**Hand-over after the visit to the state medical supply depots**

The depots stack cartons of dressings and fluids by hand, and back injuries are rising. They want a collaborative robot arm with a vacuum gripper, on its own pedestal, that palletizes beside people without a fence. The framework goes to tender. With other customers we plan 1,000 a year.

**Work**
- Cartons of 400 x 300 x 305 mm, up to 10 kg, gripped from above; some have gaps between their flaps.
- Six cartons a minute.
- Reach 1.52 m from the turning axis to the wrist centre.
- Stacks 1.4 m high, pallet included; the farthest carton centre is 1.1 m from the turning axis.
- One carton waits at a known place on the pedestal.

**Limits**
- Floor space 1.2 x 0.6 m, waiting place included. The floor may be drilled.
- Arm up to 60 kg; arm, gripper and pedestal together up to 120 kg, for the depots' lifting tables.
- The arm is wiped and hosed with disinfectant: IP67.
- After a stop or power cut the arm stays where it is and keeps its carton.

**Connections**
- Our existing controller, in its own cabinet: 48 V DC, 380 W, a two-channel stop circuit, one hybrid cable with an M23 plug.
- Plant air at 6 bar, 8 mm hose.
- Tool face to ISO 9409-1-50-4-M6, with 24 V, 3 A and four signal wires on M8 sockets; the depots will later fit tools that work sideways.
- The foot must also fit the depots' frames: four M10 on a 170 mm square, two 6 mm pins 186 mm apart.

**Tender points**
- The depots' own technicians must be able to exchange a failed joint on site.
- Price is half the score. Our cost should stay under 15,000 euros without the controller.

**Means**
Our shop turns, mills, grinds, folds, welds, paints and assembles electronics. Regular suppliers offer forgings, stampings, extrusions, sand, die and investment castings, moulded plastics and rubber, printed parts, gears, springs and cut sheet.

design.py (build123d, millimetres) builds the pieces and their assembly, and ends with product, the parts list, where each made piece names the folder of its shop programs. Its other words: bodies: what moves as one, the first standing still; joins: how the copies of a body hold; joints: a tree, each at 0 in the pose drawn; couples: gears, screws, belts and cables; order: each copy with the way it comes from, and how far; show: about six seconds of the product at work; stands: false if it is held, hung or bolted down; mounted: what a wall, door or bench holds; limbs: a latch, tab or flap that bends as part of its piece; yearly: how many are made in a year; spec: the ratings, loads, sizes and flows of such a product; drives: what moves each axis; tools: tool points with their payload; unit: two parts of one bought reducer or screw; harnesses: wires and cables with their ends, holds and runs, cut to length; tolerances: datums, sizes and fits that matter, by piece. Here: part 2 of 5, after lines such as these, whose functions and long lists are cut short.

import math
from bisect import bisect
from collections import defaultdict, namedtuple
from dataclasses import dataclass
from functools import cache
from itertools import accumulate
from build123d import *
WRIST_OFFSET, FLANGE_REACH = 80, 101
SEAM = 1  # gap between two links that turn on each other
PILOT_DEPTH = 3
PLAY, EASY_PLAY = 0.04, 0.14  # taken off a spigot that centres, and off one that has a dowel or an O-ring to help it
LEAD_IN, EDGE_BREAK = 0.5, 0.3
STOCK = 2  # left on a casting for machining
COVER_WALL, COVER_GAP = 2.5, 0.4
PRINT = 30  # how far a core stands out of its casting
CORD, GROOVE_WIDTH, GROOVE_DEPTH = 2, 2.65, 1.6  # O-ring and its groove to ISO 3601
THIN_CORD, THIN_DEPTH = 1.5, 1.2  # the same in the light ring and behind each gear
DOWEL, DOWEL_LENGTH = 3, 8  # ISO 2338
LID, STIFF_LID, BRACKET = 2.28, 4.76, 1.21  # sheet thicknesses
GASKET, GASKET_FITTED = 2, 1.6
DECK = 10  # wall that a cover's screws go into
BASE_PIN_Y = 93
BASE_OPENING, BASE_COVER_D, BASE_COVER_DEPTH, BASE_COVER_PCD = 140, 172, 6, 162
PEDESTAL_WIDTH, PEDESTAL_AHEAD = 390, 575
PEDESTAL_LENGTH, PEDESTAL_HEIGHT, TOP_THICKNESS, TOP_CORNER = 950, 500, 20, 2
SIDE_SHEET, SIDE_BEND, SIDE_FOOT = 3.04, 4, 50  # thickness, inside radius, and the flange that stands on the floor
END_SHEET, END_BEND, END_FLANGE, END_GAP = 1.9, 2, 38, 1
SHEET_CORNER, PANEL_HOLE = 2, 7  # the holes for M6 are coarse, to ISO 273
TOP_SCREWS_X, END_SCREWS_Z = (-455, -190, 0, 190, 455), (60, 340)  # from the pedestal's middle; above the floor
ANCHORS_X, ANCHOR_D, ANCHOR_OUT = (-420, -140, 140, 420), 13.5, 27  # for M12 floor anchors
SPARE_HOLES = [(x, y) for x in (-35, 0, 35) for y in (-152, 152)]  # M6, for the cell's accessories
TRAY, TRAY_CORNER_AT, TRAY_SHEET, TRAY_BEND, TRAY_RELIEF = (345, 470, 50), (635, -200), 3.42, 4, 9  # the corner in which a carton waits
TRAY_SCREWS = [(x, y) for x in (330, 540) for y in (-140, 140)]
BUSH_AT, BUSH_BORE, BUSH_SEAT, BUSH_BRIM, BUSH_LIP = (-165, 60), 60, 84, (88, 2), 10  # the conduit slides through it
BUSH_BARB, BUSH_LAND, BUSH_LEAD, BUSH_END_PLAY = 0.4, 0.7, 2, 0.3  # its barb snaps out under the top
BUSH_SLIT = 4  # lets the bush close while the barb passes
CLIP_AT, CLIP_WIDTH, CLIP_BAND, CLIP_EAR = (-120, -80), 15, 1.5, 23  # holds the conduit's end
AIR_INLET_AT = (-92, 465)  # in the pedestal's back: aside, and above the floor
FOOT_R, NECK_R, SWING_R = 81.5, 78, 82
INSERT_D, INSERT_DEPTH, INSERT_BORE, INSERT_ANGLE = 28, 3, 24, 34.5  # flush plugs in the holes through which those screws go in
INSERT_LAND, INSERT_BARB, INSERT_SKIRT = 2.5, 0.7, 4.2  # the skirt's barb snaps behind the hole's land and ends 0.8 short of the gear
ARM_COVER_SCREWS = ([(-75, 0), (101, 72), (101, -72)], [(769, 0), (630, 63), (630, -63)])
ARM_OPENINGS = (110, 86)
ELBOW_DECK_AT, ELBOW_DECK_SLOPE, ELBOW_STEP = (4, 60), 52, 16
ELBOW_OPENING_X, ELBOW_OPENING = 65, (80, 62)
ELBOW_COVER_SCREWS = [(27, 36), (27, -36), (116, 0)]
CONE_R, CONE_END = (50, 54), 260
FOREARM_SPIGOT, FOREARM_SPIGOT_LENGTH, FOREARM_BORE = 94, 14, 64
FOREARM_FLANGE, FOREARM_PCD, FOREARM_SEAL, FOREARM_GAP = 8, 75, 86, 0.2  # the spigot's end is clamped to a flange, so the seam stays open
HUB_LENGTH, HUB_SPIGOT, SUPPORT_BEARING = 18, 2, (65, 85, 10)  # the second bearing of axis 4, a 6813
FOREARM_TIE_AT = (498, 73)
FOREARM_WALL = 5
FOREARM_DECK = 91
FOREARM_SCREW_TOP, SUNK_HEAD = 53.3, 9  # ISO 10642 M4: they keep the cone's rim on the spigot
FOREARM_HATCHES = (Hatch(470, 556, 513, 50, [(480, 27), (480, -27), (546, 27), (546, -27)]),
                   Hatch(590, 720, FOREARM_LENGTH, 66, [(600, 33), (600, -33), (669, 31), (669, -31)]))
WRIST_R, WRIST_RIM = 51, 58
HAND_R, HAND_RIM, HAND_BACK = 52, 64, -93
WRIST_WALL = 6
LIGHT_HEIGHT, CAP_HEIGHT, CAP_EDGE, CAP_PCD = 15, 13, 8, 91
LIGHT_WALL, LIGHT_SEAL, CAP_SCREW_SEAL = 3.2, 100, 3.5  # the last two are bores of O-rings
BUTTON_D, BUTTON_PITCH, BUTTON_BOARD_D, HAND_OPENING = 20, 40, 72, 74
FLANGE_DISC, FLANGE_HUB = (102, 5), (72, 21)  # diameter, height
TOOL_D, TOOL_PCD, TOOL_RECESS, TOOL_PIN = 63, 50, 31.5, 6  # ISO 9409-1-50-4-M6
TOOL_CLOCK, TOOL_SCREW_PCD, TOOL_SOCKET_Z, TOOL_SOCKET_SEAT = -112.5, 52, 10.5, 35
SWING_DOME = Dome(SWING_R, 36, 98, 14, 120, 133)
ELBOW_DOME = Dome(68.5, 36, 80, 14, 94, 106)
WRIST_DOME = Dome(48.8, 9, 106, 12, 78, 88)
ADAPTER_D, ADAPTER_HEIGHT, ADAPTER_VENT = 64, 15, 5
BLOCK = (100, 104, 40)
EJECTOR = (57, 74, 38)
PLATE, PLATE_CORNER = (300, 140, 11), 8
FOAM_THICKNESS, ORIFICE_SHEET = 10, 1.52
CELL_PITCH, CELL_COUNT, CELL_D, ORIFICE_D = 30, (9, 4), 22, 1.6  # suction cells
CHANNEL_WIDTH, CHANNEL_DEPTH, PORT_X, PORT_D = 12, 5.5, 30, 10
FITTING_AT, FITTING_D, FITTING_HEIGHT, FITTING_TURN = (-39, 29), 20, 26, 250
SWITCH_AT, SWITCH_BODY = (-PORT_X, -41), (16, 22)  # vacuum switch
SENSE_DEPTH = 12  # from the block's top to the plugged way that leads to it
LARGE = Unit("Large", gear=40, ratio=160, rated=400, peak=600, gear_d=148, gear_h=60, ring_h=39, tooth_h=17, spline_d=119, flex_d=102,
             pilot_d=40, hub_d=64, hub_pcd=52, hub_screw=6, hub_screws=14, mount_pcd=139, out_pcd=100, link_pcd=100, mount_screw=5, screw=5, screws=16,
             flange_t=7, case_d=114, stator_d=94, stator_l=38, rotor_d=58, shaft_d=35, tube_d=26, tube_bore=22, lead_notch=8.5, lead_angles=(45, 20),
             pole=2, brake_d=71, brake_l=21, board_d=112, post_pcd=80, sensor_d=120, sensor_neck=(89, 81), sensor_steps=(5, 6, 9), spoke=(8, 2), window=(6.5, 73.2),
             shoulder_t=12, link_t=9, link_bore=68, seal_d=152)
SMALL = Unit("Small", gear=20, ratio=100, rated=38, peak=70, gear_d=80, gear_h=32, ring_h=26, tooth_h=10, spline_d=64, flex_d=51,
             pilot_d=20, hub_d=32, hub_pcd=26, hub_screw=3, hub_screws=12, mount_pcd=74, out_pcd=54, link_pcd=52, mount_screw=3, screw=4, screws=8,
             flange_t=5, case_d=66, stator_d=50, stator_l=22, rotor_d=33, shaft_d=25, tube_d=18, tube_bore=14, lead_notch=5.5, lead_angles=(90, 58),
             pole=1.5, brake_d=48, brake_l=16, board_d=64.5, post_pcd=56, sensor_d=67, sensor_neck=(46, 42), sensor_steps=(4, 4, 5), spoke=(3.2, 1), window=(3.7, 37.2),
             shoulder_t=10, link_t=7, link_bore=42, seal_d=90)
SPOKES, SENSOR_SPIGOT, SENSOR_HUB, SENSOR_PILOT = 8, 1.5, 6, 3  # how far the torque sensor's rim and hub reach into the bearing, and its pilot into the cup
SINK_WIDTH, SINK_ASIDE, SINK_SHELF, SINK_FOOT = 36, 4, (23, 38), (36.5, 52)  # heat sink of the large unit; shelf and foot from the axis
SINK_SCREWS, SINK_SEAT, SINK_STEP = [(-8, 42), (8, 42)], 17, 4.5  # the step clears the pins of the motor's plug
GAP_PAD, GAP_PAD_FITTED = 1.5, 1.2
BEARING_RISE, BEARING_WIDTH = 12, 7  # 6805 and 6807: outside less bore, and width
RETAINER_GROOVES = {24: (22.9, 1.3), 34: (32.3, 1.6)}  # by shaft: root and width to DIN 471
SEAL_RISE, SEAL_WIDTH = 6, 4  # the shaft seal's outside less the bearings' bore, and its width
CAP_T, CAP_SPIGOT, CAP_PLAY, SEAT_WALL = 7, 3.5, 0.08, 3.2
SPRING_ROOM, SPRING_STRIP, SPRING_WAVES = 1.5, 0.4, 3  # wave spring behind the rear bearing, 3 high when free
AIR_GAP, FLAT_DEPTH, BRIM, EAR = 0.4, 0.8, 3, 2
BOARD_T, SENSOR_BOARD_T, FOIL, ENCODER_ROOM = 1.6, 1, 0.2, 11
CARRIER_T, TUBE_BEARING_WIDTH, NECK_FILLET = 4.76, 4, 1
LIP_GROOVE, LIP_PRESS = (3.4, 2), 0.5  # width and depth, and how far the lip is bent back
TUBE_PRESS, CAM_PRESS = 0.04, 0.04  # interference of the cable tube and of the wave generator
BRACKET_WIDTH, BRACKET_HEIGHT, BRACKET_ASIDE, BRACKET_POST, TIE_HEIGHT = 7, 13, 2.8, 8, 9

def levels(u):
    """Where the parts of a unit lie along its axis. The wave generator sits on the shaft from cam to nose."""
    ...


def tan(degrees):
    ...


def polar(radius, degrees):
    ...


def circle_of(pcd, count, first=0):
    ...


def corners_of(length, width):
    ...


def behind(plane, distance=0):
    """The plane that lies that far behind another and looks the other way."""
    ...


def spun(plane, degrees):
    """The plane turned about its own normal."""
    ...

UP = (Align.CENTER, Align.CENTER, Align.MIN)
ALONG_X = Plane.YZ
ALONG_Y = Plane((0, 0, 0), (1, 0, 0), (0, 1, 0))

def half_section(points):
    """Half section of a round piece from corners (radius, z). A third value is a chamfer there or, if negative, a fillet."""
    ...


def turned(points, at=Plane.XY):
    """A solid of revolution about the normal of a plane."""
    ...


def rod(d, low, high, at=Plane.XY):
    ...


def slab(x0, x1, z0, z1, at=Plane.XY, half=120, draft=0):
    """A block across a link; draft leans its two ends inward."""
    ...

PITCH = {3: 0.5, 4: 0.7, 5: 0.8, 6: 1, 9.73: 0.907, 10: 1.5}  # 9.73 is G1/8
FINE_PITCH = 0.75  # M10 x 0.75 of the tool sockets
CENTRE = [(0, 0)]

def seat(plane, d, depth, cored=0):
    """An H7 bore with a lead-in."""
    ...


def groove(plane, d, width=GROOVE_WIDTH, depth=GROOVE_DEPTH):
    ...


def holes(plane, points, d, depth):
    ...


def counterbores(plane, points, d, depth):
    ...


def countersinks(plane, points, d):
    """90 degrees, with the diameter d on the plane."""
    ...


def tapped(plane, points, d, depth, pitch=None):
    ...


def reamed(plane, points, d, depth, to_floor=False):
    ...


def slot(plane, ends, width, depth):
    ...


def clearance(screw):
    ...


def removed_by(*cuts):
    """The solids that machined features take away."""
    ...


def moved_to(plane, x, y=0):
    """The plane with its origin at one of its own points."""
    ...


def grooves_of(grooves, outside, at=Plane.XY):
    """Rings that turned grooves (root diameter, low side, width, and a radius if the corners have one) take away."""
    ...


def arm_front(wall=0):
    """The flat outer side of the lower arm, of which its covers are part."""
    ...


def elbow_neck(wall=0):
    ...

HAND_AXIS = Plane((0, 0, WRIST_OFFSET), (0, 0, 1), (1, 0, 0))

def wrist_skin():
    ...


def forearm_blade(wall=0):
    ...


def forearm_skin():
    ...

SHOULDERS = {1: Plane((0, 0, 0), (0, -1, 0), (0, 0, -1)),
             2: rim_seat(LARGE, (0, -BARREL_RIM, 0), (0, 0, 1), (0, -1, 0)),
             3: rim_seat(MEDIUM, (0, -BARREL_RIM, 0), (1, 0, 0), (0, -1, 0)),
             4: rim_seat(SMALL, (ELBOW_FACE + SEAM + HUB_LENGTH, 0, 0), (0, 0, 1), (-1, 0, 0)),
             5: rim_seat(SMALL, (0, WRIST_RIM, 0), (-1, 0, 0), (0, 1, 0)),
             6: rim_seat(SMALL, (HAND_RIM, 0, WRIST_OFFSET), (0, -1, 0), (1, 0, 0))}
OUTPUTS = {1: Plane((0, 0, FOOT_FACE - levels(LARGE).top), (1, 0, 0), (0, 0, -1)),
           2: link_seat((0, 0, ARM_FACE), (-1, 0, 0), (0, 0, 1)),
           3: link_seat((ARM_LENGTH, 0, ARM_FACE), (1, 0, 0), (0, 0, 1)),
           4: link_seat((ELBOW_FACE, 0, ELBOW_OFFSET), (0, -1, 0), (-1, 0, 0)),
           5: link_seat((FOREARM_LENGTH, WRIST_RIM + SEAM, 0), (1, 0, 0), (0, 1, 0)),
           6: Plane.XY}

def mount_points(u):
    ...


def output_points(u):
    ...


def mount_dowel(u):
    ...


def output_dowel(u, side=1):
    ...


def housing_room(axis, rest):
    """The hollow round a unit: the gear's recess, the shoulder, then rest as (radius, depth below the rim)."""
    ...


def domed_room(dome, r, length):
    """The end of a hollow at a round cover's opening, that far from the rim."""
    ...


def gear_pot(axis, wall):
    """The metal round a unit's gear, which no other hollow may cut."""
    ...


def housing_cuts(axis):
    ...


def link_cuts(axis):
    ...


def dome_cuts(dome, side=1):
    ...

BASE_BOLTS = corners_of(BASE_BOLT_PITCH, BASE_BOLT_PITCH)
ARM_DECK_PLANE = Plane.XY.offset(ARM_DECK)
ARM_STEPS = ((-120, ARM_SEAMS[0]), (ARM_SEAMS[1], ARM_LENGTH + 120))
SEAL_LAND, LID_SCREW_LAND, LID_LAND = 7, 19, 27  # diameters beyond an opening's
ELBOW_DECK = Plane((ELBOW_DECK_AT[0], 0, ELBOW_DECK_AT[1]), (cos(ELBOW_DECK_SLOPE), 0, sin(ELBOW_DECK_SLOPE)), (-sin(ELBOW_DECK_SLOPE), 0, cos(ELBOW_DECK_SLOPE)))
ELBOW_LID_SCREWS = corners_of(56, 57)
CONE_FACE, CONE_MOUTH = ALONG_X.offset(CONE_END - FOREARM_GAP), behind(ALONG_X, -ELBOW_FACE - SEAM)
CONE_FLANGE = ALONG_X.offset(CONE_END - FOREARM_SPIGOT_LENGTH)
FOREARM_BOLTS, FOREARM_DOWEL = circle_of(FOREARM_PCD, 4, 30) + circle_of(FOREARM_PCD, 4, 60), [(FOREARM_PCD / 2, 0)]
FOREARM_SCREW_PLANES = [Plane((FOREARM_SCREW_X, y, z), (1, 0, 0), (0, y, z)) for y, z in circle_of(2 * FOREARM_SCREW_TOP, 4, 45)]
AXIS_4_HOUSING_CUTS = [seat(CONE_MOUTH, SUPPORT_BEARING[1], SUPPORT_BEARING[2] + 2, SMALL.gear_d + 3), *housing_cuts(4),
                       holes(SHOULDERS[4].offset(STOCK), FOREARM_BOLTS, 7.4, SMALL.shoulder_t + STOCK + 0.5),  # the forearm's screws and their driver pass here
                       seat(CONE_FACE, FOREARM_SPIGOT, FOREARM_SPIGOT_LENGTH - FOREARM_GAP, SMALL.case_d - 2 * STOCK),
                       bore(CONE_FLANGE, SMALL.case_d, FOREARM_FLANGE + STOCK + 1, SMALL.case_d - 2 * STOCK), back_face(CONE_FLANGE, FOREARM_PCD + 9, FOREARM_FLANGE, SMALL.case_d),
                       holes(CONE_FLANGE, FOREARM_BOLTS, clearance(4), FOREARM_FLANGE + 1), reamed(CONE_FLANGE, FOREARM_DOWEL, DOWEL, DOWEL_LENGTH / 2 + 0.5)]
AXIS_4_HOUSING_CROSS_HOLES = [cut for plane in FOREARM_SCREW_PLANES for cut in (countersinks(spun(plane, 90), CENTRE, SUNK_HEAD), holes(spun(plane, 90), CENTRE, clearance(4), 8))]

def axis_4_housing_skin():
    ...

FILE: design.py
def axis_4_housing_room():
    r, neck, flange = FOREARM_SPIGOT / 2 - STOCK, SMALL.case_d / 2 - STOCK, CONE_FLANGE.origin.X - CONE_MOUTH.origin.X - HUB_LENGTH
    back, front = flange - FOREARM_FLANGE - STOCK, flange + STOCK
    return housing_room(4, [(r + 1, 70), (r + 2.5, back, -3), (neck, back), (neck, front), (r, front), (r, flange + FOREARM_SPIGOT_LENGTH + PRINT)])


def make_axis_4_housing():
    with BuildPart() as part:
        add(axis_4_housing_skin())
        add(axis_4_housing_room(), mode=Mode.SUBTRACT)
        add(removed_by(*AXIS_4_HOUSING_CUTS), mode=Mode.SUBTRACT)
        add(removed_by(*AXIS_4_HOUSING_CROSS_HOLES), mode=Mode.SUBTRACT)
    return part.part


FOREARM_DECK_PLANE = ALONG_Y.offset(FOREARM_DECK)
FOREARM_FACE, SPIGOT_END = behind(ALONG_X, -CONE_END), behind(CONE_FLANGE)
FOREARM_TIE_SEAT = moved_to(ALONG_Y.offset(FOREARM_TIE_AT[1]), FOREARM_TIE_AT[0])
FOREARM_CUTS = [*link_cuts(5), counterbores(FOREARM_TIE_SEAT.offset(STOCK), CENTRE, 17, STOCK),
                groove(SPIGOT_END, FOREARM_SEAL), tapped(SPIGOT_END, FOREARM_BOLTS, 4, 9.5), reamed(SPIGOT_END, FOREARM_DOWEL, DOWEL, DOWEL_LENGTH / 2),
                *(cut for h in FOREARM_HATCHES for cut in (groove(moved_to(FOREARM_DECK_PLANE, h.centre), h.opening + SEAL_LAND), tapped(FOREARM_DECK_PLANE, h.screws, 3, 6.5)))]
FOREARM_CROSS_HOLES = [tapped(FOREARM_TIE_SEAT, CENTRE, 3, 7), *(tapped(plane.offset(FOREARM_SPIGOT / 2 - FOREARM_SCREW_TOP), CENTRE, 4, 7) for plane in FOREARM_SCREW_PLANES)]


@cache
def forearm_room():
    flange, r = SMALL.link_t + STOCK, FOREARM_BORE / 2
    with BuildPart() as room:
        add(forearm_blade(FOREARM_WALL))
        add([rod(140, -14, 5, FOREARM_FACE), slab(-56, 70, -5, flange, OUTPUTS[5], draft=45),
             slab(FOREARM_HATCHES[0].start - FOREARM_WALL, FOREARM_HATCHES[0].end + FOREARM_WALL, -DECK, 30, FOREARM_DECK_PLANE),
             slab(FOREARM_HATCHES[1].start - FOREARM_WALL, FOREARM_HATCHES[1].end, -DECK, 30, FOREARM_DECK_PLANE)], mode=Mode.SUBTRACT)
        add(turned([(0, -9), (10, -9), (7.5, 1.5), (0, 1.5)], FOREARM_TIE_SEAT), mode=Mode.SUBTRACT)
        add(turned([(0, -17), (r - 1, -17), (r + 6, -6), (r + 6, -1), (r, 0), (r, FOREARM_SPIGOT_LENGTH + PRINT), (0, FOREARM_SPIGOT_LENGTH + PRINT)], FOREARM_FACE))
        add([rod(h.opening, -DECK - 2, PRINT, moved_to(FOREARM_DECK_PLANE, h.centre)) for h in FOREARM_HATCHES])
        add(rod(SMALL.link_bore - 2 * STOCK, -PRINT, flange + 2, OUTPUTS[5]))
    return room.solid()


def make_forearm():
    r = (FOREARM_SPIGOT - PLAY) / 2
    with BuildPart() as part:
        add(forearm_skin())
        add(turned([(0, 0), (r, 0), (r, FOREARM_SPIGOT_LENGTH, LEAD_IN), (0, FOREARM_SPIGOT_LENGTH)], FOREARM_FACE))
        add([slab(h.start, h.end, 0, 30, FOREARM_DECK_PLANE) for h in FOREARM_HATCHES], mode=Mode.SUBTRACT)
        add(forearm_room(), mode=Mode.SUBTRACT)
        add(removed_by(*FOREARM_CUTS, *FOREARM_CROSS_HOLES), mode=Mode.SUBTRACT)
    return part.part


HAND_FACE = behind(HAND_AXIS, -HAND_BACK)
CAP_SCREWS = circle_of(CAP_PCD, 4, 45)
WRIST_PASSAGE = (-12, -15, 34, 32)  # middle and size of the cable way between the two barrels
WRIST_CUTS = [*housing_cuts(5), *dome_cuts(WRIST_DOME, -1), *housing_cuts(6), groove(HAND_FACE, HAND_OPENING + SEAL_LAND), tapped(HAND_FACE, CAP_SCREWS, 3, 8.5)]


@cache
def wrist_room():
    length, r = HAND_RIM - HAND_BACK, HAND_R - WRIST_WALL
    fifth = housing_room(5, domed_room(WRIST_DOME, WRIST_R - WRIST_WALL - 1, WRIST_RIM + WRIST_DOME.seam))
    sixth = housing_room(6, [(r, length - DECK - 12, -8), (HAND_OPENING / 2, length - DECK), (HAND_OPENING / 2, length + PRINT)])
    with BuildPart() as room:
        add([fifth - gear_pot(6, 4), sixth - gear_pot(5, 4)])
        add([rod(SMALL.gear_d + 3, STOCK, 40, spun(SHOULDERS[axis], 200)) for axis in (5, 6)])
        with BuildSketch(Plane.XY.offset(WRIST_OFFSET / 2)), Locations(WRIST_PASSAGE[:2]):
            RectangleRounded(*WRIST_PASSAGE[2:], 10)
        extrude(amount=14, both=True)
    return room.solid()


def make_wrist_housing():
    with BuildPart() as part:
        add(wrist_skin())
        add(wrist_room(), mode=Mode.SUBTRACT)
        add(removed_by(*WRIST_CUTS), mode=Mode.SUBTRACT)
    return part.part


# ================================================================ covers
SCREW_FLOOR, HEAD_ROOM, BOSS_D = 3, 6.2, 9.6  # round an M3 cover screw
DOME_SPIGOT, DOME_WALL = 7, 3


def dome_section(dome):
    r, inner = (dome.opening - EASY_PLAY) / 2, dome.opening / 2 - 4.5
    return [(0, dome.height), (dome.r, dome.height, -dome.edge), (dome.r, -dome.edge), (0, -dome.edge)], \
           [(0, dome.height + 1), (dome.r + 1, dome.height + 1), (dome.r + 1, 0), (r, 0), (r, -DOME_SPIGOT, LEAD_IN), (inner, -DOME_SPIGOT, LEAD_IN),
            (inner, dome.height - DOME_WALL, -10), (0, dome.height - DOME_WALL)]


def dome_face(dome):
    """The barrel's rounded end beyond the seam, hollowed, with its spigot."""
    barrel, cover = map(half_section, dome_section(dome))
    return (barrel & cover).face()


def dome_grooves(dome):
    return [(dome.opening - 2 * GROOVE_DEPTH, 2 - DOME_SPIGOT, GROOVE_WIDTH)]


def dome_holes(dome):
    points = circle_of(dome.pcd, 4, 45)
    return [counterbores(Plane.XY.offset(dome.height), points, HEAD_ROOM, dome.height - SCREW_FLOOR), holes(Plane.XY.offset(SCREW_FLOOR), points, clearance(3), SCREW_FLOOR + 0.5)]


def round_cover(dome):
    with BuildPart() as part:
        revolve(Plane.XZ * dome_face(dome), Axis.Z)
        add([*grooves_of(dome_grooves(dome), dome.opening), *removed_by(*dome_holes(dome))], mode=Mode.SUBTRACT)
    return part.part


def make_swing_cover():
    return round_cover(SWING_DOME)


def make_elbow_side_cover():
    return round_cover(ELBOW_DOME)


def make_axis_5_cover():
    return round_cover(WRIST_DOME)


Shell = namedtuple("Shell", "outside room pins")


def screw_bosses(points, height=45):
    return [Pos(*p) * turned([(0, -2), (BOSS_D / 2, -2), (BOSS_D / 2 + height * tan(1), height), (0, height)]) for p in points]


def screw_pins(points, height=45):
    r = clearance(3) / 2
    return [Pos(*p) * turned([(0, -1), (r, -1), (r + 0.05, SCREW_FLOOR), (HEAD_ROOM / 2, SCREW_FLOOR), (HEAD_ROOM / 2 + height * tan(1), height), (0, height)]) for p in points]


def shell_of(skin, deck, start, end, screws, ribs=()):
    """A moulded cover: what a link's skin has above a deck, from start to end. It lies in the deck's frame."""
    local = deck.location.inverse()
    outside = (local * skin()) & slab(start + COVER_GAP, end - COVER_GAP, 0, 60, draft=1.5)
    room = (local * skin(COVER_WALL)) & slab(start + COVER_GAP + COVER_WALL, end - COVER_GAP - COVER_WALL, -1, 60, draft=1.5)
    ends = [face for face in room.faces().filter_by(GeomType.PLANE) if abs(face.normal_at().X) > 0.9]
    room = room.solid().fillet(COVER_WALL / 2, [edge for face in ends for edge in face.edges() if edge.center().Z > 0])
    return Shell(outside.solid(), room.cut(*screw_bosses(screws), *ribs), screw_pins(screws))


def moulded(shell):
    with BuildPart() as part:
        add(shell.outside)
        add(shell.room.solids(), mode=Mode.SUBTRACT)
        add(shell.pins, mode=Mode.SUBTRACT)
    return part.part


def arm_shell(end):
    return shell_of(arm_front, ARM_DECK_PLANE, *ARM_STEPS[end], ARM_COVER_SCREWS[end])


def elbow_shell():
    return shell_of(elbow_neck, ELBOW_DECK, ELBOW_STEP, 200, ELBOW_COVER_SCREWS)


def forearm_shell(hatch):
    r = (hatch.opening + SEAL_LAND) / 2
    rib = Pos(hatch.centre, 0) * turned([(r - 0.9, 0), (r + 0.9, 0), (r + 1.15, 20), (r - 1.15, 20)])  # presses the O-ring
    return shell_of(forearm_blade, FOREARM_DECK_PLANE, hatch.start, hatch.end, hatch.screws, [rib])


def make_bottom_arm_cover():
    return moulded(arm_shell(0))


def make_top_arm_cover():
    return moulded(arm_shell(1))


def make_elbow_cover():
    return moulded(elbow_shell())


def make_middle_forearm_cover():
    return moulded(forearm_shell(FOREARM_HATCHES[0]))


def make_end_forearm_cover():
    return moulded(forearm_shell(FOREARM_HATCHES[1]))


def make_swing_insert():
    """A blanking grommet: its top follows the barrel, its skirt is squeezed in the hole, and its barb draws the brim onto its seat."""
    r, skirt, barb, catch = INSERT_D / 2 - 0.1, INSERT_BORE / 2 + 0.15, INSERT_BORE / 2 + INSERT_BARB, 0.15 - INSERT_LAND
    with BuildPart() as part:
        revolve(Plane.XZ * half_section([(0, 0), (skirt - 3, 0), (skirt - 2.8, -INSERT_SKIRT), (skirt - 0.6, -INSERT_SKIRT), (barb, catch - 0.4), (barb, catch), (skirt, catch),
                                         (skirt, 0), (r, 0), (r - 0.1, INSERT_DEPTH + 1), (0, INSERT_DEPTH + 1)]), Axis.Z)
        add(rod(2 * SWING_R, -INSERT_D, INSERT_D, moved_to(ALONG_X, 0, INSERT_DEPTH - SWING_R)), mode=Mode.INTERSECT)
    return part.part


def round_lid(d, points, screw):
    with BuildPart() as part:
        Cylinder(d / 2, LID, align=UP)
        with Locations(points):
            Hole(clearance(screw) / 2)
    return part.part


def make_base_cover():
    return round_lid(BASE_COVER_D - 0.6, circle_of(BASE_COVER_PCD, 6, 30), 4)


def make_bottom_inner_cover():
    return round_lid(ARM_OPENINGS[0] + LID_LAND, circle_of(ARM_OPENINGS[0] + LID_SCREW_LAND, 4, 45), 3)


def make_top_inner_cover():
    return round_lid(ARM_OPENINGS[1] + LID_LAND, circle_of(ARM_OPENINGS[1] + LID_SCREW_LAND, 4, 45), 3)


def elbow_lid(thickness, window=False):
    length, width = ELBOW_OPENING
    with BuildPart() as part:
        with BuildSketch():
            SlotOverall(length + 11, width + 18)
            with Locations(ELBOW_LID_SCREWS):
                Circle(clearance(3) / 2, mode=Mode.SUBTRACT)
            if window:
                Ellipse(length / 2, width / 2, mode=Mode.SUBTRACT)
        extrude(amount=thickness)
    return part.part


def make_elbow_inner_cover():
    """Stiff enough, with its screws evenly round the rim, to squeeze the gasket by 14 to 20 % all over."""
    return elbow_lid(STIFF_LID)


def make_elbow_gasket():
    return elbow_lid(GASKET, window=True)


# ================================================================ button and light module
BUTTON_POINTS = circle_of(BUTTON_PITCH, 2)
BUTTON_BOARD_SCREWS, BUTTON_BOARD_PLUG = corners_of(30, 42), (0, 12)
BUTTON_SKIRT, SWITCH_HEIGHT, KEY_GAP, KEY_BEAD = CAP_HEIGHT - COVER_WALL - BOARD_T, 4.3, 0.2, 0.4  # over a PTS645 switch


def make_light_ring():
    """Rim and bosses carry the cap; the rebate in the rim and the recess in each boss hold an O-ring."""
    lean, r, floor = LIGHT_HEIGHT * tan(1), clearance(3) / 2, LIGHT_HEIGHT - THIN_DEPTH
    recess = CAP_SCREW_SEAL / 2 + THIN_CORD + 0.1
    with BuildPart() as part:
        revolve(Plane.XZ * half_section([(HAND_OPENING / 2, 0), (HAND_R, 0), (HAND_R - lean, floor), (LIGHT_SEAL / 2, floor), (LIGHT_SEAL / 2 - 0.05, LIGHT_HEIGHT),
                                         (HAND_R - LIGHT_WALL, LIGHT_HEIGHT), (HAND_R - LIGHT_WALL - lean, COVER_WALL, -1), (HAND_OPENING / 2 + 0.1, COVER_WALL)]), Axis.Z)
        with Locations(CAP_SCREWS):
            Cone(4.6, 4.6 - lean, LIGHT_HEIGHT, align=UP)
            Cone(r, r + lean, LIGHT_HEIGHT, align=UP, mode=Mode.SUBTRACT)
            with Locations((0, 0, floor)):
                Cone(recess, recess + 0.05, THIN_DEPTH, align=UP, mode=Mode.SUBTRACT)
    return part.part


def button_cap_shell():
    r, ceiling = HAND_R - LIGHT_HEIGHT * tan(1), CAP_HEIGHT - COVER_WALL
    outside = turned([(0, 0), (r, 0), (r - CAP_HEIGHT * tan(2), CAP_HEIGHT, -CAP_EDGE), (0, CAP_HEIGHT)])
    room = turned([(0, -1), (r - COVER_WALL, -1), (r - COVER_WALL - CAP_HEIGHT * tan(2), ceiling, COVER_WALL - CAP_EDGE), (0, ceiling)])
    posts = [Pos(*p) * turned([(1.15, BOARD_T), (2.9, BOARD_T), (3.1, CAP_HEIGHT), (0, CAP_HEIGHT), (0, ceiling - 0.2), (1.05, ceiling - 0.2)]) for p in BUTTON_BOARD_SCREWS]
    windows = [Pos(*p) * turned([(0, ceiling), (BUTTON_D / 2 + 0.2, ceiling), (BUTTON_D / 2 + 0.4, CAP_HEIGHT + 1), (0, CAP_HEIGHT + 1)]) for p in BUTTON_POINTS]
    return Shell(outside, room.cut(*screw_bosses(CAP_SCREWS), *posts), [*screw_pins(CAP_SCREWS), *windows])


def make_button_cap():
    return moulded(button_cap_shell())


def button(crown):
    """A silicone key: its skirt stands on the board and seals against the cap with a bead; its plunger stands over the switch."""
    r, top = BUTTON_D / 2, BUTTON_SKIRT + COVER_WALL + 1
    with BuildPart() as part:
        with BuildSketch(Plane.XZ):
            with BuildLine():
                Polyline((0, top + crown), (0, SWITCH_HEIGHT + KEY_GAP), (2, SWITCH_HEIGHT + KEY_GAP), (2.2, top - 3), (r - 2, top - 3), (r + 0.8, BUTTON_SKIRT - 2.5), (r + 1, 0),
                         (r + 3, 0), (r + 2.8, BUTTON_SKIRT), (r + 2.3, BUTTON_SKIRT + KEY_BEAD), (r + 1.9, BUTTON_SKIRT + KEY_BEAD),
                         (r + 1.4, BUTTON_SKIRT), (r, BUTTON_SKIRT), (r - 0.1, top))
                TangentArc((0, top + crown), (r - 0.1, top), tangent=(1, 0))
            make_face()
        revolve(axis=Axis.Z)
    return part.part


def make_domed_button():
    return button(1.5)


def make_dished_button():
    return button(-1)


# ================================================================ flanges
def turned_piece(section_points, cuts=(), grooves=()):
    """A piece that is turned about Z, grooved and drilled."""
    with BuildPart() as part:
        revolve(Plane.XZ * half_section(section_points), Axis.Z)
        if grooves:
            add(grooves_of(grooves, 2 * max(p[0] for p in section_points)), mode=Mode.SUBTRACT)
        if cuts:
            add(removed_by(*cuts), mode=Mode.SUBTRACT)
    return part.part


HUB_TOP = FLANGE_HUB[1] - PILOT_DEPTH
TOOL_HEIGHT = FLANGE_REACH - HAND_RIM - SEAM - FLANGE_HUB[1]
HUB_FACE = Plane.XY.offset(HUB_TOP)
TOOL_SCREWS, TOOL_DOWEL = circle_of(TOOL_SCREW_PCD, 4, 45 - TOOL_CLOCK), 270
TOOL_BACK, HUB_DOWEL = behind(Plane.XY, TOOL_HEIGHT), [polar(TOOL_SCREW_PCD / 2, TOOL_DOWEL)]
TOOL_SOCKETS = [Plane((*polar(TOOL_SOCKET_SEAT, angle), TOOL_SOCKET_Z), (0, 0, 1), polar(1, angle)) for angle in (90, 180)]
AXIS_6_FLANGE_SECTION = [(SMALL.link_bore / 2, 0, LEAD_IN), (SMALL.sensor_d / 2, 0), (SMALL.sensor_d / 2, -PILOT_DEPTH, LEAD_IN), (FLANGE_DISC[0] / 2, -PILOT_DEPTH, LEAD_IN),
                         (FLANGE_DISC[0] / 2, FLANGE_DISC[1] - PILOT_DEPTH, 1), (FLANGE_HUB[0] / 2, FLANGE_DISC[1] - PILOT_DEPTH, -1),
                         (FLANGE_HUB[0] / 2, HUB_TOP, LEAD_IN), (SMALL.link_bore / 2, HUB_TOP, LEAD_IN)]
AXIS_6_FLANGE_CUTS = [counterbores(HUB_FACE, output_points(SMALL), 7.4, HUB_TOP - SMALL.link_t), reamed(HUB_FACE, HUB_DOWEL, DOWEL, DOWEL_LENGTH / 2),
                      holes(Plane.XY.offset(SMALL.link_t), output_points(SMALL), clearance(SMALL.screw), SMALL.link_t + 0.5),
                      slot(behind(Plane.XY), [(14, 0), (SMALL.post_pcd / 2, 0)], BRACKET_WIDTH + 1, SMALL.link_t + BRACKET),
                      tapped(behind(Plane.XY, -SMALL.link_t - BRACKET), [(SMALL.post_pcd / 2, 0)], 3, 6), tapped(HUB_FACE, circle_of(TOOL_SCREW_PCD, 4, 45), 4, 10),
                      groove(behind(Plane.XY, PILOT_DEPTH), SMALL.seal_d, *LIP_GROOVE), reamed(behind(Plane.XY), output_dowel(SMALL, -1), DOWEL, DOWEL_LENGTH / 2 + 0.3),
                      *(cut for plane in TOOL_SOCKETS for cut in (counterbores(plane.offset(1.5), CENTRE, 12.5, 1.5), tapped(plane, CENTRE, 10, 17, FINE_PITCH)))]
TOOL_FLANGE_SECTION = [(0, -6), (TOOL_RECESS / 2, -6), (TOOL_RECESS / 2, 0, LEAD_IN), (TOOL_D / 2, 0, 1), (TOOL_D / 2, -TOOL_HEIGHT, LEAD_IN), ((SMALL.link_bore - PLAY) / 2, -TOOL_HEIGHT),
                       ((SMALL.link_bore - PLAY) / 2, -TOOL_HEIGHT - 2, LEAD_IN), (18.5, -TOOL_HEIGHT - 2, LEAD_IN), (18.5, -9, -2), (0, -9)]
TOOL_FLANGE_CUTS = [tapped(Plane.XY, circle_of(TOOL_PCD, 4, 45), 6, 10), reamed(Plane.XY, [(TOOL_PCD / 2, 0)], TOOL_PIN, 6.5),
                    counterbores(Plane.XY, TOOL_SCREWS, 7.5, TOOL_HEIGHT - 8), holes(Plane.XY.offset(8 - TOOL_HEIGHT), TOOL_SCREWS, clearance(4), 8.5),
                    reamed(TOOL_BACK, [polar(TOOL_SCREW_PCD / 2, TOOL_CLOCK - TOOL_DOWEL)], DOWEL, DOWEL_LENGTH / 2 + 0.5)]


def make_axis_6_flange():
    return turned_piece(AXIS_6_FLANGE_SECTION, AXIS_6_FLANGE_CUTS)


def make_tool_flange():
    return turned_piece(TOOL_FLANGE_SECTION, TOOL_FLANGE_CUTS)


HUB_SHOULDER = HUB_LENGTH - PILOT_DEPTH - SEAM - LEAD_IN - SUPPORT_BEARING[2]
AXIS_4_HUB_CUTS = [holes(Plane.XY.offset(HUB_LENGTH), output_points(SMALL), clearance(SMALL.screw), HUB_LENGTH + 0.5),
                   reamed(Plane.XY.offset(HUB_LENGTH), output_dowel(SMALL), DOWEL, DOWEL_LENGTH / 2), reamed(behind(Plane.XY), output_dowel(SMALL, -1), DOWEL, DOWEL_LENGTH / 2 + 0.5)]


def axis_4_hub_section():
    journal, pilot, spigot = SUPPORT_BEARING[0] / 2 + 0.005, (SUPPORT_BEARING[0] - PLAY) / 2, (SMALL.sensor_neck[1] - PLAY / 2) / 2
    hole, step = spigot - 2.5, HUB_LENGTH - PILOT_DEPTH - SEAM
    return [(hole, -HUB_SPIGOT, 0.3), (spigot, -HUB_SPIGOT, 0.3), (spigot, 0), (journal + 2, 0, 0.3), (journal + 2, HUB_SHOULDER), (journal, HUB_SHOULDER), (journal, step - 0.5), (pilot, step),
            (pilot, HUB_LENGTH, LEAD_IN), (hole, HUB_LENGTH, LEAD_IN)]


def make_axis_4_hub():
    """Lies between the torque sensor and the elbow and carries a ball bearing, which takes about half of the forearm's moment off the gear's rollers."""
    return turned_piece(axis_4_hub_section(), AXIS_4_HUB_CUTS)


# ================================================================ gripper: Z points from the flange to the carton
TOOL_BOLTS = circle_of(TOOL_PCD, 4, 45)
ADAPTER_SECTION = [(10, -5, LEAD_IN), ((TOOL_RECESS - PLAY) / 2, -5, LEAD_IN), ((TOOL_RECESS - PLAY) / 2, 0), (ADAPTER_D / 2, 0, 1), (ADAPTER_D / 2, ADAPTER_HEIGHT, 1),
                   ((TOOL_RECESS - PLAY) / 2, ADAPTER_HEIGHT), ((TOOL_RECESS - PLAY) / 2, ADAPTER_HEIGHT + 2.5, LEAD_IN), (10, ADAPTER_HEIGHT + 2.5, LEAD_IN)]
ADAPTER_CUTS = [holes(Plane.XY.offset(ADAPTER_HEIGHT), TOOL_BOLTS, clearance(6), ADAPTER_HEIGHT + 0.5), reamed(Plane.XY.offset(ADAPTER_HEIGHT), [(TOOL_PCD / 2, 0)], TOOL_PIN, ADAPTER_HEIGHT + 0.5)]
ADAPTER_CROSS_HOLES = [holes(Plane((0, ADAPTER_D / 2, ADAPTER_VENT), (1, 0, 0), (0, 1, 0)), CENTRE, ADAPTER_VENT, ADAPTER_D / 2 - 9)]
BLOCK_FRONT = Plane((SWITCH_AT[0], BLOCK[1] / 2, SENSE_DEPTH), (1, 0, 0), (0, 1, 0))
BLOCK_BOTTOM, BLOCK_TOP = Plane.XY.offset(BLOCK[2]), behind(Plane.XY)
BLOCK_ENDS = [Plane((side * BLOCK[0] / 2, 0, BLOCK[2] - EJECTOR[2] / 2), (0, side, 0), (side, 0, 0)) for side in (1, -1)]
EJECTOR_SCREWS = [(-14, -9), (14, -9)]
AIR_D, AIR_PORTS, AIR_SEAL = 5, circle_of(2 * FITTING_AT[1], 2), 12
PLATE_SCREWS, PLATE_SCREW_SINK, PORTS, PORT_SEAL = corners_of(86, 2 * CELL_PITCH), 6.5, circle_of(2 * PORT_X, 2), 16
EJECTOR_SEALS = [((0, 0), PORT_SEAL), *((p, AIR_SEAL) for p in AIR_PORTS)]
BLOCK_CUTS = [counterbores(BLOCK_BOTTOM, TOOL_BOLTS, 11, 13), holes(BLOCK_BOTTOM.offset(-13), TOOL_BOLTS, clearance(6), BLOCK[2] - 12.5),
              holes(BLOCK_BOTTOM, PORTS[:1], PORT_D, EJECTOR[2] / 2 + 5), holes(BLOCK_BOTTOM, PORTS[1:], PORT_D, BLOCK[2] - SENSE_DEPTH + 3),
              *(groove(moved_to(BLOCK_BOTTOM, *p), PORT_SEAL) for p in PORTS), tapped(BLOCK_BOTTOM, PLATE_SCREWS, 5, 9),
              *(groove(moved_to(end, *p), d) for end in BLOCK_ENDS for p, d in EJECTOR_SEALS),
              seat(BLOCK_TOP, TOOL_RECESS, 3), reamed(BLOCK_TOP, [(TOOL_PCD / 2, 0)], TOOL_PIN, 7), tapped(BLOCK_TOP, [(FITTING_AT[0], -FITTING_AT[1])], 9.73, 9),
              holes(BLOCK_TOP, [(FITTING_AT[0], -FITTING_AT[1])], AIR_D + 1, BLOCK[2] - EJECTOR[2] / 2 + 3), tapped(BLOCK_TOP, [(SWITCH_AT[0], -SWITCH_AT[1])], 5, SENSE_DEPTH - 3),
              *(cut for side, end in zip((1, -1), BLOCK_ENDS) for cut in (holes(end, CENTRE, PORT_D - 1, BLOCK[0] / 2 - PORT_X), tapped(end, EJECTOR_SCREWS, 4, 10),
                                                                      holes(end, [(side * FITTING_AT[1], 0)], AIR_D + 2, BLOCK[0] / 2 + 1)))]
BLOCK_SIDES = [BLOCK_FRONT, behind(BLOCK_FRONT, BLOCK[1])]

BLOCK_CROSS_HOLES = [cut for side in BLOCK_SIDES for cut in (holes(side, CENTRE, AIR_D, BLOCK[1] / 2 - 3), tapped(side, CENTRE, 6, 7.5))]
CELL_ROWS = [(k - (CELL_COUNT[1] - 1) / 2) * CELL_PITCH for k in range(CELL_COUNT[1])]
CELLS = [((k - (CELL_COUNT[0] - 1) / 2) * CELL_PITCH, y) for y in CELL_ROWS for k in range(CELL_COUNT[0])]
SHEET_SCREWS = [*corners_of(280, 122), *corners_of(90, 122)]
PLATE_BOTTOM = Plane.XY.offset(PLATE[2])
PLATE_CUTS = [*(slot(PLATE_BOTTOM, [(CELLS[0][0], y), (CELLS[-1][0], y)], CHANNEL_WIDTH, CHANNEL_DEPTH) for y in CELL_ROWS),
              *(slot(PLATE_BOTTOM, [(x, CELL_ROWS[0]), (x, CELL_ROWS[-1])], CHANNEL_WIDTH - 1, CHANNEL_DEPTH) for x in (-PORT_X, PORT_X)),
              holes(PLATE_BOTTOM, PORTS, PORT_D, PLATE[2] + 0.5), tapped(PLATE_BOTTOM, SHEET_SCREWS, 3, 8),
              counterbores(PLATE_BOTTOM, PLATE_SCREWS, 9.5, PLATE_SCREW_SINK), holes(PLATE_BOTTOM, PLATE_SCREWS, clearance(5), PLATE[2] + 0.5)]


def make_gripper_adapter():
    return turned_piece(ADAPTER_SECTION, ADAPTER_CUTS + ADAPTER_CROSS_HOLES)


def milled_block(size, corner, cuts):
    with BuildPart() as part:
        with BuildSketch():
            RectangleRounded(*size[:2], corner)
        extrude(amount=size[2])
        add(removed_by(*cuts), mode=Mode.SUBTRACT)
    return part.part


BLOCK_CORNER = 3


def make_gripper_block():
    return milled_block(BLOCK, BLOCK_CORNER, BLOCK_CUTS + BLOCK_CROSS_HOLES)


def make_suction_plate():
    return milled_block(PLATE, PLATE_CORNER, PLATE_CUTS)


def pierced_sheet(thickness, cell_d, screw_d):
    with BuildPart() as part:
        with BuildSketch():
            RectangleRounded(*PLATE[:2], PLATE_CORNER)
            with Locations(CELLS):
                Circle(cell_d / 2, mode=Mode.SUBTRACT)
            with Locations(SHEET_SCREWS):
                Circle(screw_d / 2, mode=Mode.SUBTRACT)
        extrude(amount=thickness)
    return part.part


def make_orifice_sheet():
    """The vacuum draws it tight onto the plate's milled face; its small holes throttle the cells that the carton leaves open."""
    return pierced_sheet(ORIFICE_SHEET, ORIFICE_D, clearance(3))


def make_suction_foam():
    return pierced_sheet(FOAM_THICKNESS, CELL_D, 8)


# ================================================================ pedestal
PEDESTAL_MIDDLE, TOP_WIDTH = PEDESTAL_AHEAD - PEDESTAL_LENGTH / 2, PEDESTAL_WIDTH - 2 * SIDE_SHEET
TOP_UNDERSIDE, BASE_PINS = behind(Plane.XY, TOP_THICKNESS), circle_of(2 * BASE_PIN_Y, 2, 90)
TOP_FLANKS = [Plane((PEDESTAL_MIDDLE, side * TOP_WIDTH / 2, -TOP_THICKNESS / 2), (1, 0, 0), (0, side, 0)) for side in (1, -1)]
CLIP_SEAT = moved_to(TOP_UNDERSIDE, CLIP_AT[0], -CLIP_AT[1])
TOP_CUTS = [reamed(Plane.XY, BASE_PINS, 6, 14), seat(moved_to(Plane.XY, *BUSH_AT), BUSH_SEAT, TOP_THICKNESS + 0.4)]
TOP_THREADS = [tapped(Plane.XY, BASE_BOLTS, 10, TOP_THICKNESS + 3.5), tapped(Plane.XY, SPARE_HOLES, 6, 12), tapped(Plane.XY, TRAY_SCREWS, 4, 11),
               tapped(CLIP_SEAT, [(0, -CLIP_EAR)], 6, 12), *(tapped(flank, [(x, 0) for x in TOP_SCREWS_X], 6, 15) for flank in TOP_FLANKS)]
SIDE_FACE = Plane((0, 0, 0), (-1, 0, 0), (0, 1, 0))
SIDE_TOP_SCREWS = [(x, PEDESTAL_HEIGHT - TOP_THICKNESS / 2) for x in TOP_SCREWS_X]
SIDE_END_SCREWS = [(x, z) for x in (TOP_SCREWS_X[0], TOP_SCREWS_X[-1]) for z in END_SCREWS_Z]
END_HEIGHT, END_NUT_X, CLINCH_HOLE = PEDESTAL_HEIGHT - TOP_THICKNESS - END_GAP, TOP_SCREWS_X[-1] - PEDESTAL_LENGTH / 2, 8.7
UNION_THREAD, UNION_PITCH = 14, 1
BACK_HOLES = [(AIR_INLET_AT, UNION_THREAD + 0.5)]
BUSH_NECK = TOP_THICKNESS + BUSH_END_PLAY
BUSH_END = -BUSH_NECK - BUSH_LAND - BUSH_LEAD
BUSH_SECTION = [(BUSH_BORE / 2, BUSH_BRIM[1], -BUSH_LIP), (BUSH_BRIM[0] / 2, BUSH_BRIM[1], 1), (BUSH_BRIM[0] / 2, 0), (BUSH_SEAT / 2 + BUSH_BARB, 0),
                (BUSH_SEAT / 2 + BUSH_BARB, BUSH_END + BUSH_LEAD), (BUSH_SEAT / 2 - 0.2, BUSH_END), (BUSH_BORE / 2, BUSH_END, -BUSH_LIP)]
BUSH_GROOVES = [(BUSH_SEAT - EASY_PLAY, -BUSH_NECK, BUSH_NECK)]


def make_pedestal_top():
    with BuildPart() as part:
        with BuildSketch(), Locations((PEDESTAL_MIDDLE, 0)):
            RectangleRounded(PEDESTAL_LENGTH, TOP_WIDTH, TOP_CORNER)
        extrude(amount=-TOP_THICKNESS)
        chamfer(part.edges().group_by(Axis.Z)[-1], LEAD_IN)
        add(removed_by(*TOP_CUTS, *TOP_THREADS), mode=Mode.SUBTRACT)
    return part.part


def make_pedestal_side():
    """Stands on z = 0 with its outer face on y = 0. Its foot is anchored to the floor."""
    t = SIDE_SHEET
    with BuildPart() as part:
        extrude(Plane.YZ * half_section([(-t, 0, -SIDE_BEND - t), (SIDE_FOOT, 0), (SIDE_FOOT, t), (0, t, -SIDE_BEND), (0, PEDESTAL_HEIGHT), (-t, PEDESTAL_HEIGHT)]), PEDESTAL_LENGTH / 2, both=True)
        fillet(part.edges().filter_by(Axis.Z).group_by(Axis.Y)[-1] + part.edges().filter_by(Axis.Y).group_by(Axis.Z)[-1], SHEET_CORNER)
        with Locations([(x, ANCHOR_OUT, t) for x in ANCHORS_X]):
            Hole(ANCHOR_D / 2)
        with Locations(SIDE_FACE), Locations(SIDE_TOP_SCREWS + SIDE_END_SCREWS):
            Hole(PANEL_HOLE / 2)
    return part.part


def pedestal_end(ports=()):
    """A panel with its outer face on x = 0, and two flanges that lie inside the sides."""
    t, y = END_SHEET, TOP_WIDTH / 2
    with BuildPart() as part:
        extrude(half_section([(0, y, -END_BEND - t), (-END_FLANGE, y), (-END_FLANGE, y - t), (-t, y - t, -END_BEND),
                              (-t, t - y, -END_BEND), (-END_FLANGE, t - y), (-END_FLANGE, -y), (0, -y, -END_BEND - t)]), END_HEIGHT, dir=(0, 0, 1))
        with Locations(Plane.XZ), Locations([(END_NUT_X, z) for z in END_SCREWS_Z]):
            Hole(CLINCH_HOLE / 2)
        for (aside, z), d in ports:
            with Locations(moved_to(ALONG_X, -aside, z)):
                Hole(d / 2)
    return part.part


def make_pedestal_front():
    return pedestal_end()


def make_pedestal_back():
    return pedestal_end(BACK_HOLES)


TRAY_CUTS = [countersinks(Plane.XY.offset(TRAY_SHEET), TRAY_SCREWS, SUNK_HEAD), holes(Plane.XY.offset(TRAY_SHEET), TRAY_SCREWS, clearance(4), TRAY_SHEET + 0.5)]


def make_carton_tray():
    """Two of its edges are folded up; a carton that is pushed into their corner stands where the gripper expects it."""
    (length, width, height), (x, y), t = TRAY, TRAY_CORNER_AT, TRAY_SHEET
    wall = half_section([(0, 0, -TRAY_BEND - t), (TRAY_RELIEF, 0), (TRAY_RELIEF, t), (t, t, -TRAY_BEND), (t, height), (0, height)])
    with BuildPart() as part:
        with Locations((x - TRAY_RELIEF, y + TRAY_RELIEF)):
            Box(length - TRAY_RELIEF, width - TRAY_RELIEF, t, align=(Align.MAX, Align.MIN, Align.MIN))
        extrude(Plane((x - length, y, 0), (0, 1, 0), (1, 0, 0)) * wall, length - TRAY_RELIEF, dir=(1, 0, 0))
        extrude(Plane((x, y + TRAY_RELIEF, 0), (-1, 0, 0), (0, 1, 0)) * wall, width - TRAY_RELIEF, dir=(0, 1, 0))
        fillet(part.edges().group_by(Axis.Z)[-1].group_by(SortBy.LENGTH)[0], SHEET_CORNER)
        add(removed_by(*TRAY_CUTS), mode=Mode.SUBTRACT)
    return part.part


def make_conduit_bush():
    """A split ring that is squeezed by hand to go in or come out. Both mouths are rounded, so that the conduit runs over them from any side,
    and the slit looks away from the conduit's loop."""
    with BuildPart() as part:
        add(turned_piece(BUSH_SECTION, grooves=BUSH_GROOVES))
        with BuildSketch():
            Rectangle(BUSH_SLIT, BUSH_BRIM[0], align=(Align.CENTER, Align.MIN))
        extrude(amount=BUSH_BRIM[1] - BUSH_END, both=True, mode=Mode.SUBTRACT)
    return part.part


# ================================================================ made pieces of a joint unit
def cap_points(u):
    return circle_of((u.case_d + u.stator_d) / 2, 3, 60)


def post_points(u):
    return circle_of(u.post_pcd, 3)


def pilot_radius(d):
    """Pilots over 90 take twice the play."""
    return (d - PLAY * (1 + (d > 90))) / 2


def bearing_seat(u):
    return (u.shaft_d + BEARING_RISE + 0.02) / 2  # H7


def case_section(u):
    z, pilot, spigot, wall = levels(u), pilot_radius(u.case_d), (u.flex_d - PLAY) / 2, u.case_d / 2 - 0.5
    seal, bearing, web, stator = (u.shaft_d + SEAL_RISE) / 2, bearing_seat(u), u.shaft_d / 2 + 2.5, u.stator_d / 2
    return [(seal, z.front, LEAD_IN), (spigot, z.front, LEAD_IN), (spigot, u.flange_t), (u.gear_d / 2, u.flange_t, 0.3), (u.gear_d / 2, 0, 0.3),
            (pilot, 0), (pilot, -8), (wall, -9.5), (wall, z.case_end, 0.3), (stator, z.case_end, LEAD_IN), (stator, z.stator), (stator - 2, z.stator),
            (stator - 2, z.bearing - BEARING_WIDTH), (bearing, z.bearing - BEARING_WIDTH, LEAD_IN), (bearing, z.bearing), (web, z.bearing),
            (web, z.front - SEAL_WIDTH), (seal, z.front - SEAL_WIDTH)]


def case_grooves(u):
    return [] if u is SMALL else [(u.case_d - 2 * GROOVE_DEPTH, -6, GROOVE_WIDTH)]


def case_cuts(u):
    front = Plane.XY.offset(u.flange_t)
    return [holes(front, mount_points(u), clearance(u.mount_screw), u.flange_t + 0.5), tapped(front, circle_of(u.mount_pcd, 2), 3, u.flange_t + 1.2),
            reamed(front, mount_dowel(u), DOWEL, u.flange_t + 0.5), tapped(behind(Plane.XY, -levels(u).case_end), cap_points(u), 3, 7)]


def motor_case(u):
    return turned_piece(case_section(u), case_cuts(u), case_grooves(u))


def hub_seat(u):
    """Diameter of the rotor shaft's two ends."""
    return u.shaft_d - 2


def seal_track(u):
    return u.shaft_d - 1


def shaft_section(u):
    """The seal's track is smaller than the journal, so that the bearing passes clear over it."""
    z, r, hole = levels(u), u.shaft_d / 2 + 0.005, u.tube_d / 2 + 0.5  # journals k5
    cam, track, rotor, brake = (hub_seat(u) + CAM_PRESS) / 2, seal_track(u) / 2, (u.shaft_d + 2 - PLAY) / 2, (hub_seat(u) - PLAY) / 2
    return [(hole, z.nose), (cam, z.nose, LEAD_IN), (cam, z.cam), (track, z.cam, 0.2), (track, z.bearing), (r, z.bearing, 0.3), (r, z.bearing - BEARING_WIDTH),
            (u.shaft_d / 2 + 1.8, z.bearing - BEARING_WIDTH), (u.shaft_d / 2 + 1.8, z.stator - 4), (rotor, z.stator - 4), (rotor, z.case_end + CAP_SPIGOT, 0.3),
            (r, z.case_end + CAP_SPIGOT), (r, z.cap_end + 2, 0.3), (brake, z.cap_end + 2), (brake, z.shaft_end, 0.3), (hole, z.shaft_end)]


def shaft_grooves(u):
    """For the ring that holds the front bearing against its shoulder when the gear thrusts the rotor to the rear."""
    root, width = RETAINER_GROOVES[seal_track(u)]
    return [(root, levels(u).bearing, width)]


def shaft_flats(u):
    """Distance from the axis, and the two stretches: one drives the wave generator, one the brake disc and the encoder ring."""
    z = levels(u)
    return hub_seat(u) / 2 - FLAT_DEPTH, [(z.cam, z.nose + 3), (z.shaft_end - 3, z.cap_end)]


def rotor_shaft(u):
    height, stretches = shaft_flats(u)
    with BuildPart() as part:
        revolve(Plane.XZ * half_section(shaft_section(u)), Axis.Z)
        add(grooves_of(shaft_grooves(u), u.shaft_d), mode=Mode.SUBTRACT)
        add([slab(-u.shaft_d, -height, low, high) for low, high in stretches], mode=Mode.SUBTRACT)
    return part.part


def cap_section(u):
    z, spigot, bearing = levels(u), (u.stator_d - CAP_PLAY) / 2, bearing_seat(u)
    top = z.case_end + CAP_SPIGOT
    floor = top - BEARING_WIDTH - SPRING_ROOM
    return [(bearing, top, LEAD_IN), (spigot, top, LEAD_IN), (spigot, z.case_end), (u.case_d / 2 - 0.5, z.case_end, 0.3), (u.case_d / 2 - 0.5, z.cap_end, LEAD_IN),
            (bearing - 3.5, z.cap_end), (bearing - 3.5, floor), (bearing, floor)]


def lead_radius(u):
    return min(u.stator_d / 2 - 2.5, u.post_pcd / 2)


def cap_cuts(u):
    rear, notch_end = behind(Plane.XY, -levels(u).cap_end), max(lead_radius(u), bearing_seat(u) + SEAT_WALL + u.lead_notch / 2)
    return [holes(rear, cap_points(u), clearance(3), CAP_T + 0.5), tapped(rear, post_points(u), 3, CAP_T + CAP_SPIGOT + 1.2),
            *([tapped(moved_to(rear, SINK_ASIDE), SINK_SCREWS, 4, CAP_T + CAP_SPIGOT + 1.6)] if u is LARGE else []),
            slot(rear, [polar(r, u.lead_angles[0]) for r in (u.case_d / 2 + 4, notch_end)], u.lead_notch, CAP_T + CAP_SPIGOT + 0.3)]


def bearing_cap(u):
    return turned_piece(cap_section(u), cap_cuts(u))


SINK_HEIGHT = LARGE.brake_l + ENCODER_ROOM - GAP_PAD_FITTED
SINK_TOP = Plane.XY.offset(SINK_HEIGHT + GAP_PAD_FITTED - SINK_STEP)
SINK_PROFILE = [(SINK_FOOT[0], 0), (SINK_FOOT[1], 0), (SINK_FOOT[1], SINK_TOP.origin.Z), (SINK_SHELF[1], SINK_TOP.origin.Z), (SINK_SHELF[1], SINK_HEIGHT),
                (SINK_SHELF[0], SINK_HEIGHT), (SINK_SHELF[0], LARGE.brake_l + 1), (SINK_FOOT[0], LARGE.brake_l + 1)]
SINK_CUTS = [counterbores(SINK_TOP, SINK_SCREWS, 7.5, SINK_TOP.origin.Z - SINK_SEAT), holes(Plane.XY.offset(SINK_SEAT), SINK_SCREWS, clearance(4), SINK_SEAT + 0.5)]


def make_heat_sink():
    """Stands on the cap and reaches over the brake to the underside of the power stage. By vias, gap pad, sink, cap and motor case
    it is 4.2 K/W to the housing, so the board's 8 W at rated torque raise it by 22 K with the air's help, or 34 K without."""
    with BuildPart() as part:
        extrude(Plane.YZ * half_section(SINK_PROFILE), SINK_WIDTH / 2, both=True)
        add(removed_by(*SINK_CUTS), mode=Mode.SUBTRACT)
    return part.part


def hub_points(u):
    return circle_of(u.hub_pcd, u.hub_screws)


def sensor_section(u):
    height, r, hole, pocket = sum(u.sensor_steps), pilot_radius(u.sensor_d), u.tube_d / 2 - 0.5, u.sensor_neck[1] / 2
    spigot, hub, pilot = pilot_radius(u.sensor_neck[0]), u.hub_d / 2, pilot_radius(u.pilot_d)
    floor, web, face = u.sensor_steps[0] - height, -height - SENSOR_SPIGOT, -height - SENSOR_HUB
    return [(pocket, 0, LEAD_IN), (r, 0, LEAD_IN), (r, -height, 0.3), (spigot, -height), (spigot, web, 0.3), (hub, web), (hub, face, LEAD_IN),
            (pilot, face), (pilot, face - SENSOR_PILOT, 0.3), (hole, face - SENSOR_PILOT, 0.3), (hole, floor), (pocket, floor)]


def trough(u):
    """The ring between hub and rim in which the floor is thinned to the spokes' thickness."""
    foot, neck, head = u.sensor_steps
    outside = u.sensor_neck[1] - 0.6
    return groove(Plane.XY.offset(-neck - head), (outside + u.hub_d) / 2, (outside - u.hub_d) / 2, foot + SENSOR_SPIGOT - u.spoke[1])


def sensor_grooves(u):
    _, neck, head = u.sensor_steps
    return [(u.sensor_neck[0], -head - neck, neck, NECK_FILLET)]


def sensor_cuts(u):
    (foot, neck, head), (width, pcd) = u.sensor_steps, u.window
    points, under = circle_of(u.out_pcd, u.screws), behind(Plane.XY, foot + neck + head)
    half = 180 / SPOKES - math.degrees(math.asin((u.spoke[0] + width) / pcd))
    windows = [[polar(pcd / 2, (k + 0.5) * 360 / SPOKES + end) for end in (-half, half)] for k in range(SPOKES)]
    return [holes(Plane.XY, points, 1.5 * u.screw + 1.5, head + 0.5), holes(Plane.XY.offset(-head - neck), points, clearance(u.screw), foot + 0.5),
            tapped(Plane.XY, output_points(u), u.screw, head + 2 * PITCH[u.screw]), reamed(Plane.XY, output_dowel(u), DOWEL, DOWEL_LENGTH / 2),
            trough(u), *(slot(under.offset(SENSOR_SPIGOT), ends, width, u.spoke[1] + 0.1) for ends in windows),
            tapped(under.offset(SENSOR_HUB), hub_points(u), u.hub_screw, SENSOR_HUB + foot + 2 * PITCH[u.hub_screw])]


def torque_sensor(u):
    """A spoked wheel. Its rim is screwed between the crossed roller bearing and the link, and passes their tilting moment and forces straight through.
    Its hub hangs on the gear's cup and on nothing else, so the eight gauged spokes carry the torque alone:
    95 MPa of shear and 1.2 mV/V at rated torque, and 460 MPa at their edges in an emergency stop."""
    return turned_piece(sensor_section(u), sensor_cuts(u), sensor_grooves(u))


def tube_section(u):
    """Pressed into the torque sensor's hub in front; the rear end takes the output encoder ring and runs in a bearing."""
    z, r, hole = levels(u), u.tube_d / 2, u.tube_bore / 2
    front, rear, pressed, ring, journal = z.gear + u.sensor_steps[0], z.carrier - TUBE_BEARING_WIDTH, r - 0.5 + TUBE_PRESS / 2, (ring_bore(u) - PLAY) / 2, r - 0.495
    shoulder = z.gear - SENSOR_HUB - SENSOR_PILOT
    return [(hole, front, LEAD_IN), (pressed, front, 0.3), (pressed, shoulder), (r, shoulder), (r, z.board - 1), (ring, z.board - 2),
            (ring, z.carrier), (journal, z.carrier), (journal, rear, 0.3), (hole, rear, LEAD_IN)]


def ring_bore(u):
    return u.tube_d - 0.5


def tube_bearing(u):
    """Bore and outside of a 6703 or a 6705."""
    return (17, 23) if u is SMALL else (25, 32)


def carrier_outline(u):
    outside = tube_bearing(u)[1]
    with BuildSketch() as outline:
        Circle(outside / 2 + 3.5)
        with PolarLocations(u.post_pcd / 4, 3):
            SlotCenterToCenter(u.post_pcd / 2, 8)
        fillet([v for v in outline.vertices() if abs(math.hypot(v.X, v.Y) - outside / 2 - 3.5) < 0.01], 2)
        Circle(outside / 2 - 1, mode=Mode.SUBTRACT)
    return outline.face()


def carrier_cuts(u):
    outside = tube_bearing(u)[1]
    return [seat(behind(Plane.XY), outside, CARRIER_T + 0.5, outside - 2), holes(behind(Plane.XY), post_points(u), clearance(3), CARRIER_T + 0.5)]


def bearing_carrier(u):
    """Three arms on the drive board's posts hold the cable tube's bearing right beside the output encoder. Its outer ring is free to slide along the bore."""
    with BuildPart() as part:
        extrude(carrier_outline(u), CARRIER_T, dir=(0, 0, 1))
        add(removed_by(*carrier_cuts(u)), mode=Mode.SUBTRACT)
    return part.part


def cable_tube(u):
    return turned_piece(tube_section(u))


def cable_bracket(u):
    """A strip that reaches from its screw to the axis, with a notched tongue for a cable tie."""
    x, half, end = BRACKET_ASIDE, BRACKET_WIDTH / 2, u.post_pcd / 2
    with BuildPart() as part:
        extrude(Plane.XZ * half_section([(x, 0, -2 * BRACKET), (end, 0), (end, BRACKET), (x + BRACKET, BRACKET, -BRACKET), (x + BRACKET, BRACKET_HEIGHT), (x, BRACKET_HEIGHT)]), half, both=True)
        with Locations((end, 0)):
            Cylinder(half, BRACKET, align=UP)
            Hole(clearance(3) / 2)
        with Locations((x, half, TIE_HEIGHT), (x, -half, TIE_HEIGHT)):
            Box(6, 2, 3, mode=Mode.SUBTRACT)
    return part.part


def round_board(d, hole, thickness, screws=()):
    with BuildPart() as part:
        with BuildSketch():
            Circle(d / 2)
            if hole:
                Circle(hole / 2, mode=Mode.SUBTRACT)
            if screws:
                with Locations(screws):
                    Circle(1.6, mode=Mode.SUBTRACT)
        extrude(amount=thickness)
    return part.part


def drive_board_shape(u):
    return u.board_d, u.tube_d + 1, BOARD_T, post_points(u)


def plug_radii(u):
    """Where the bus plugs stand on a drive board, and the plugs under it."""
    return (25, 28) if u is SMALL else (31, 39.5)
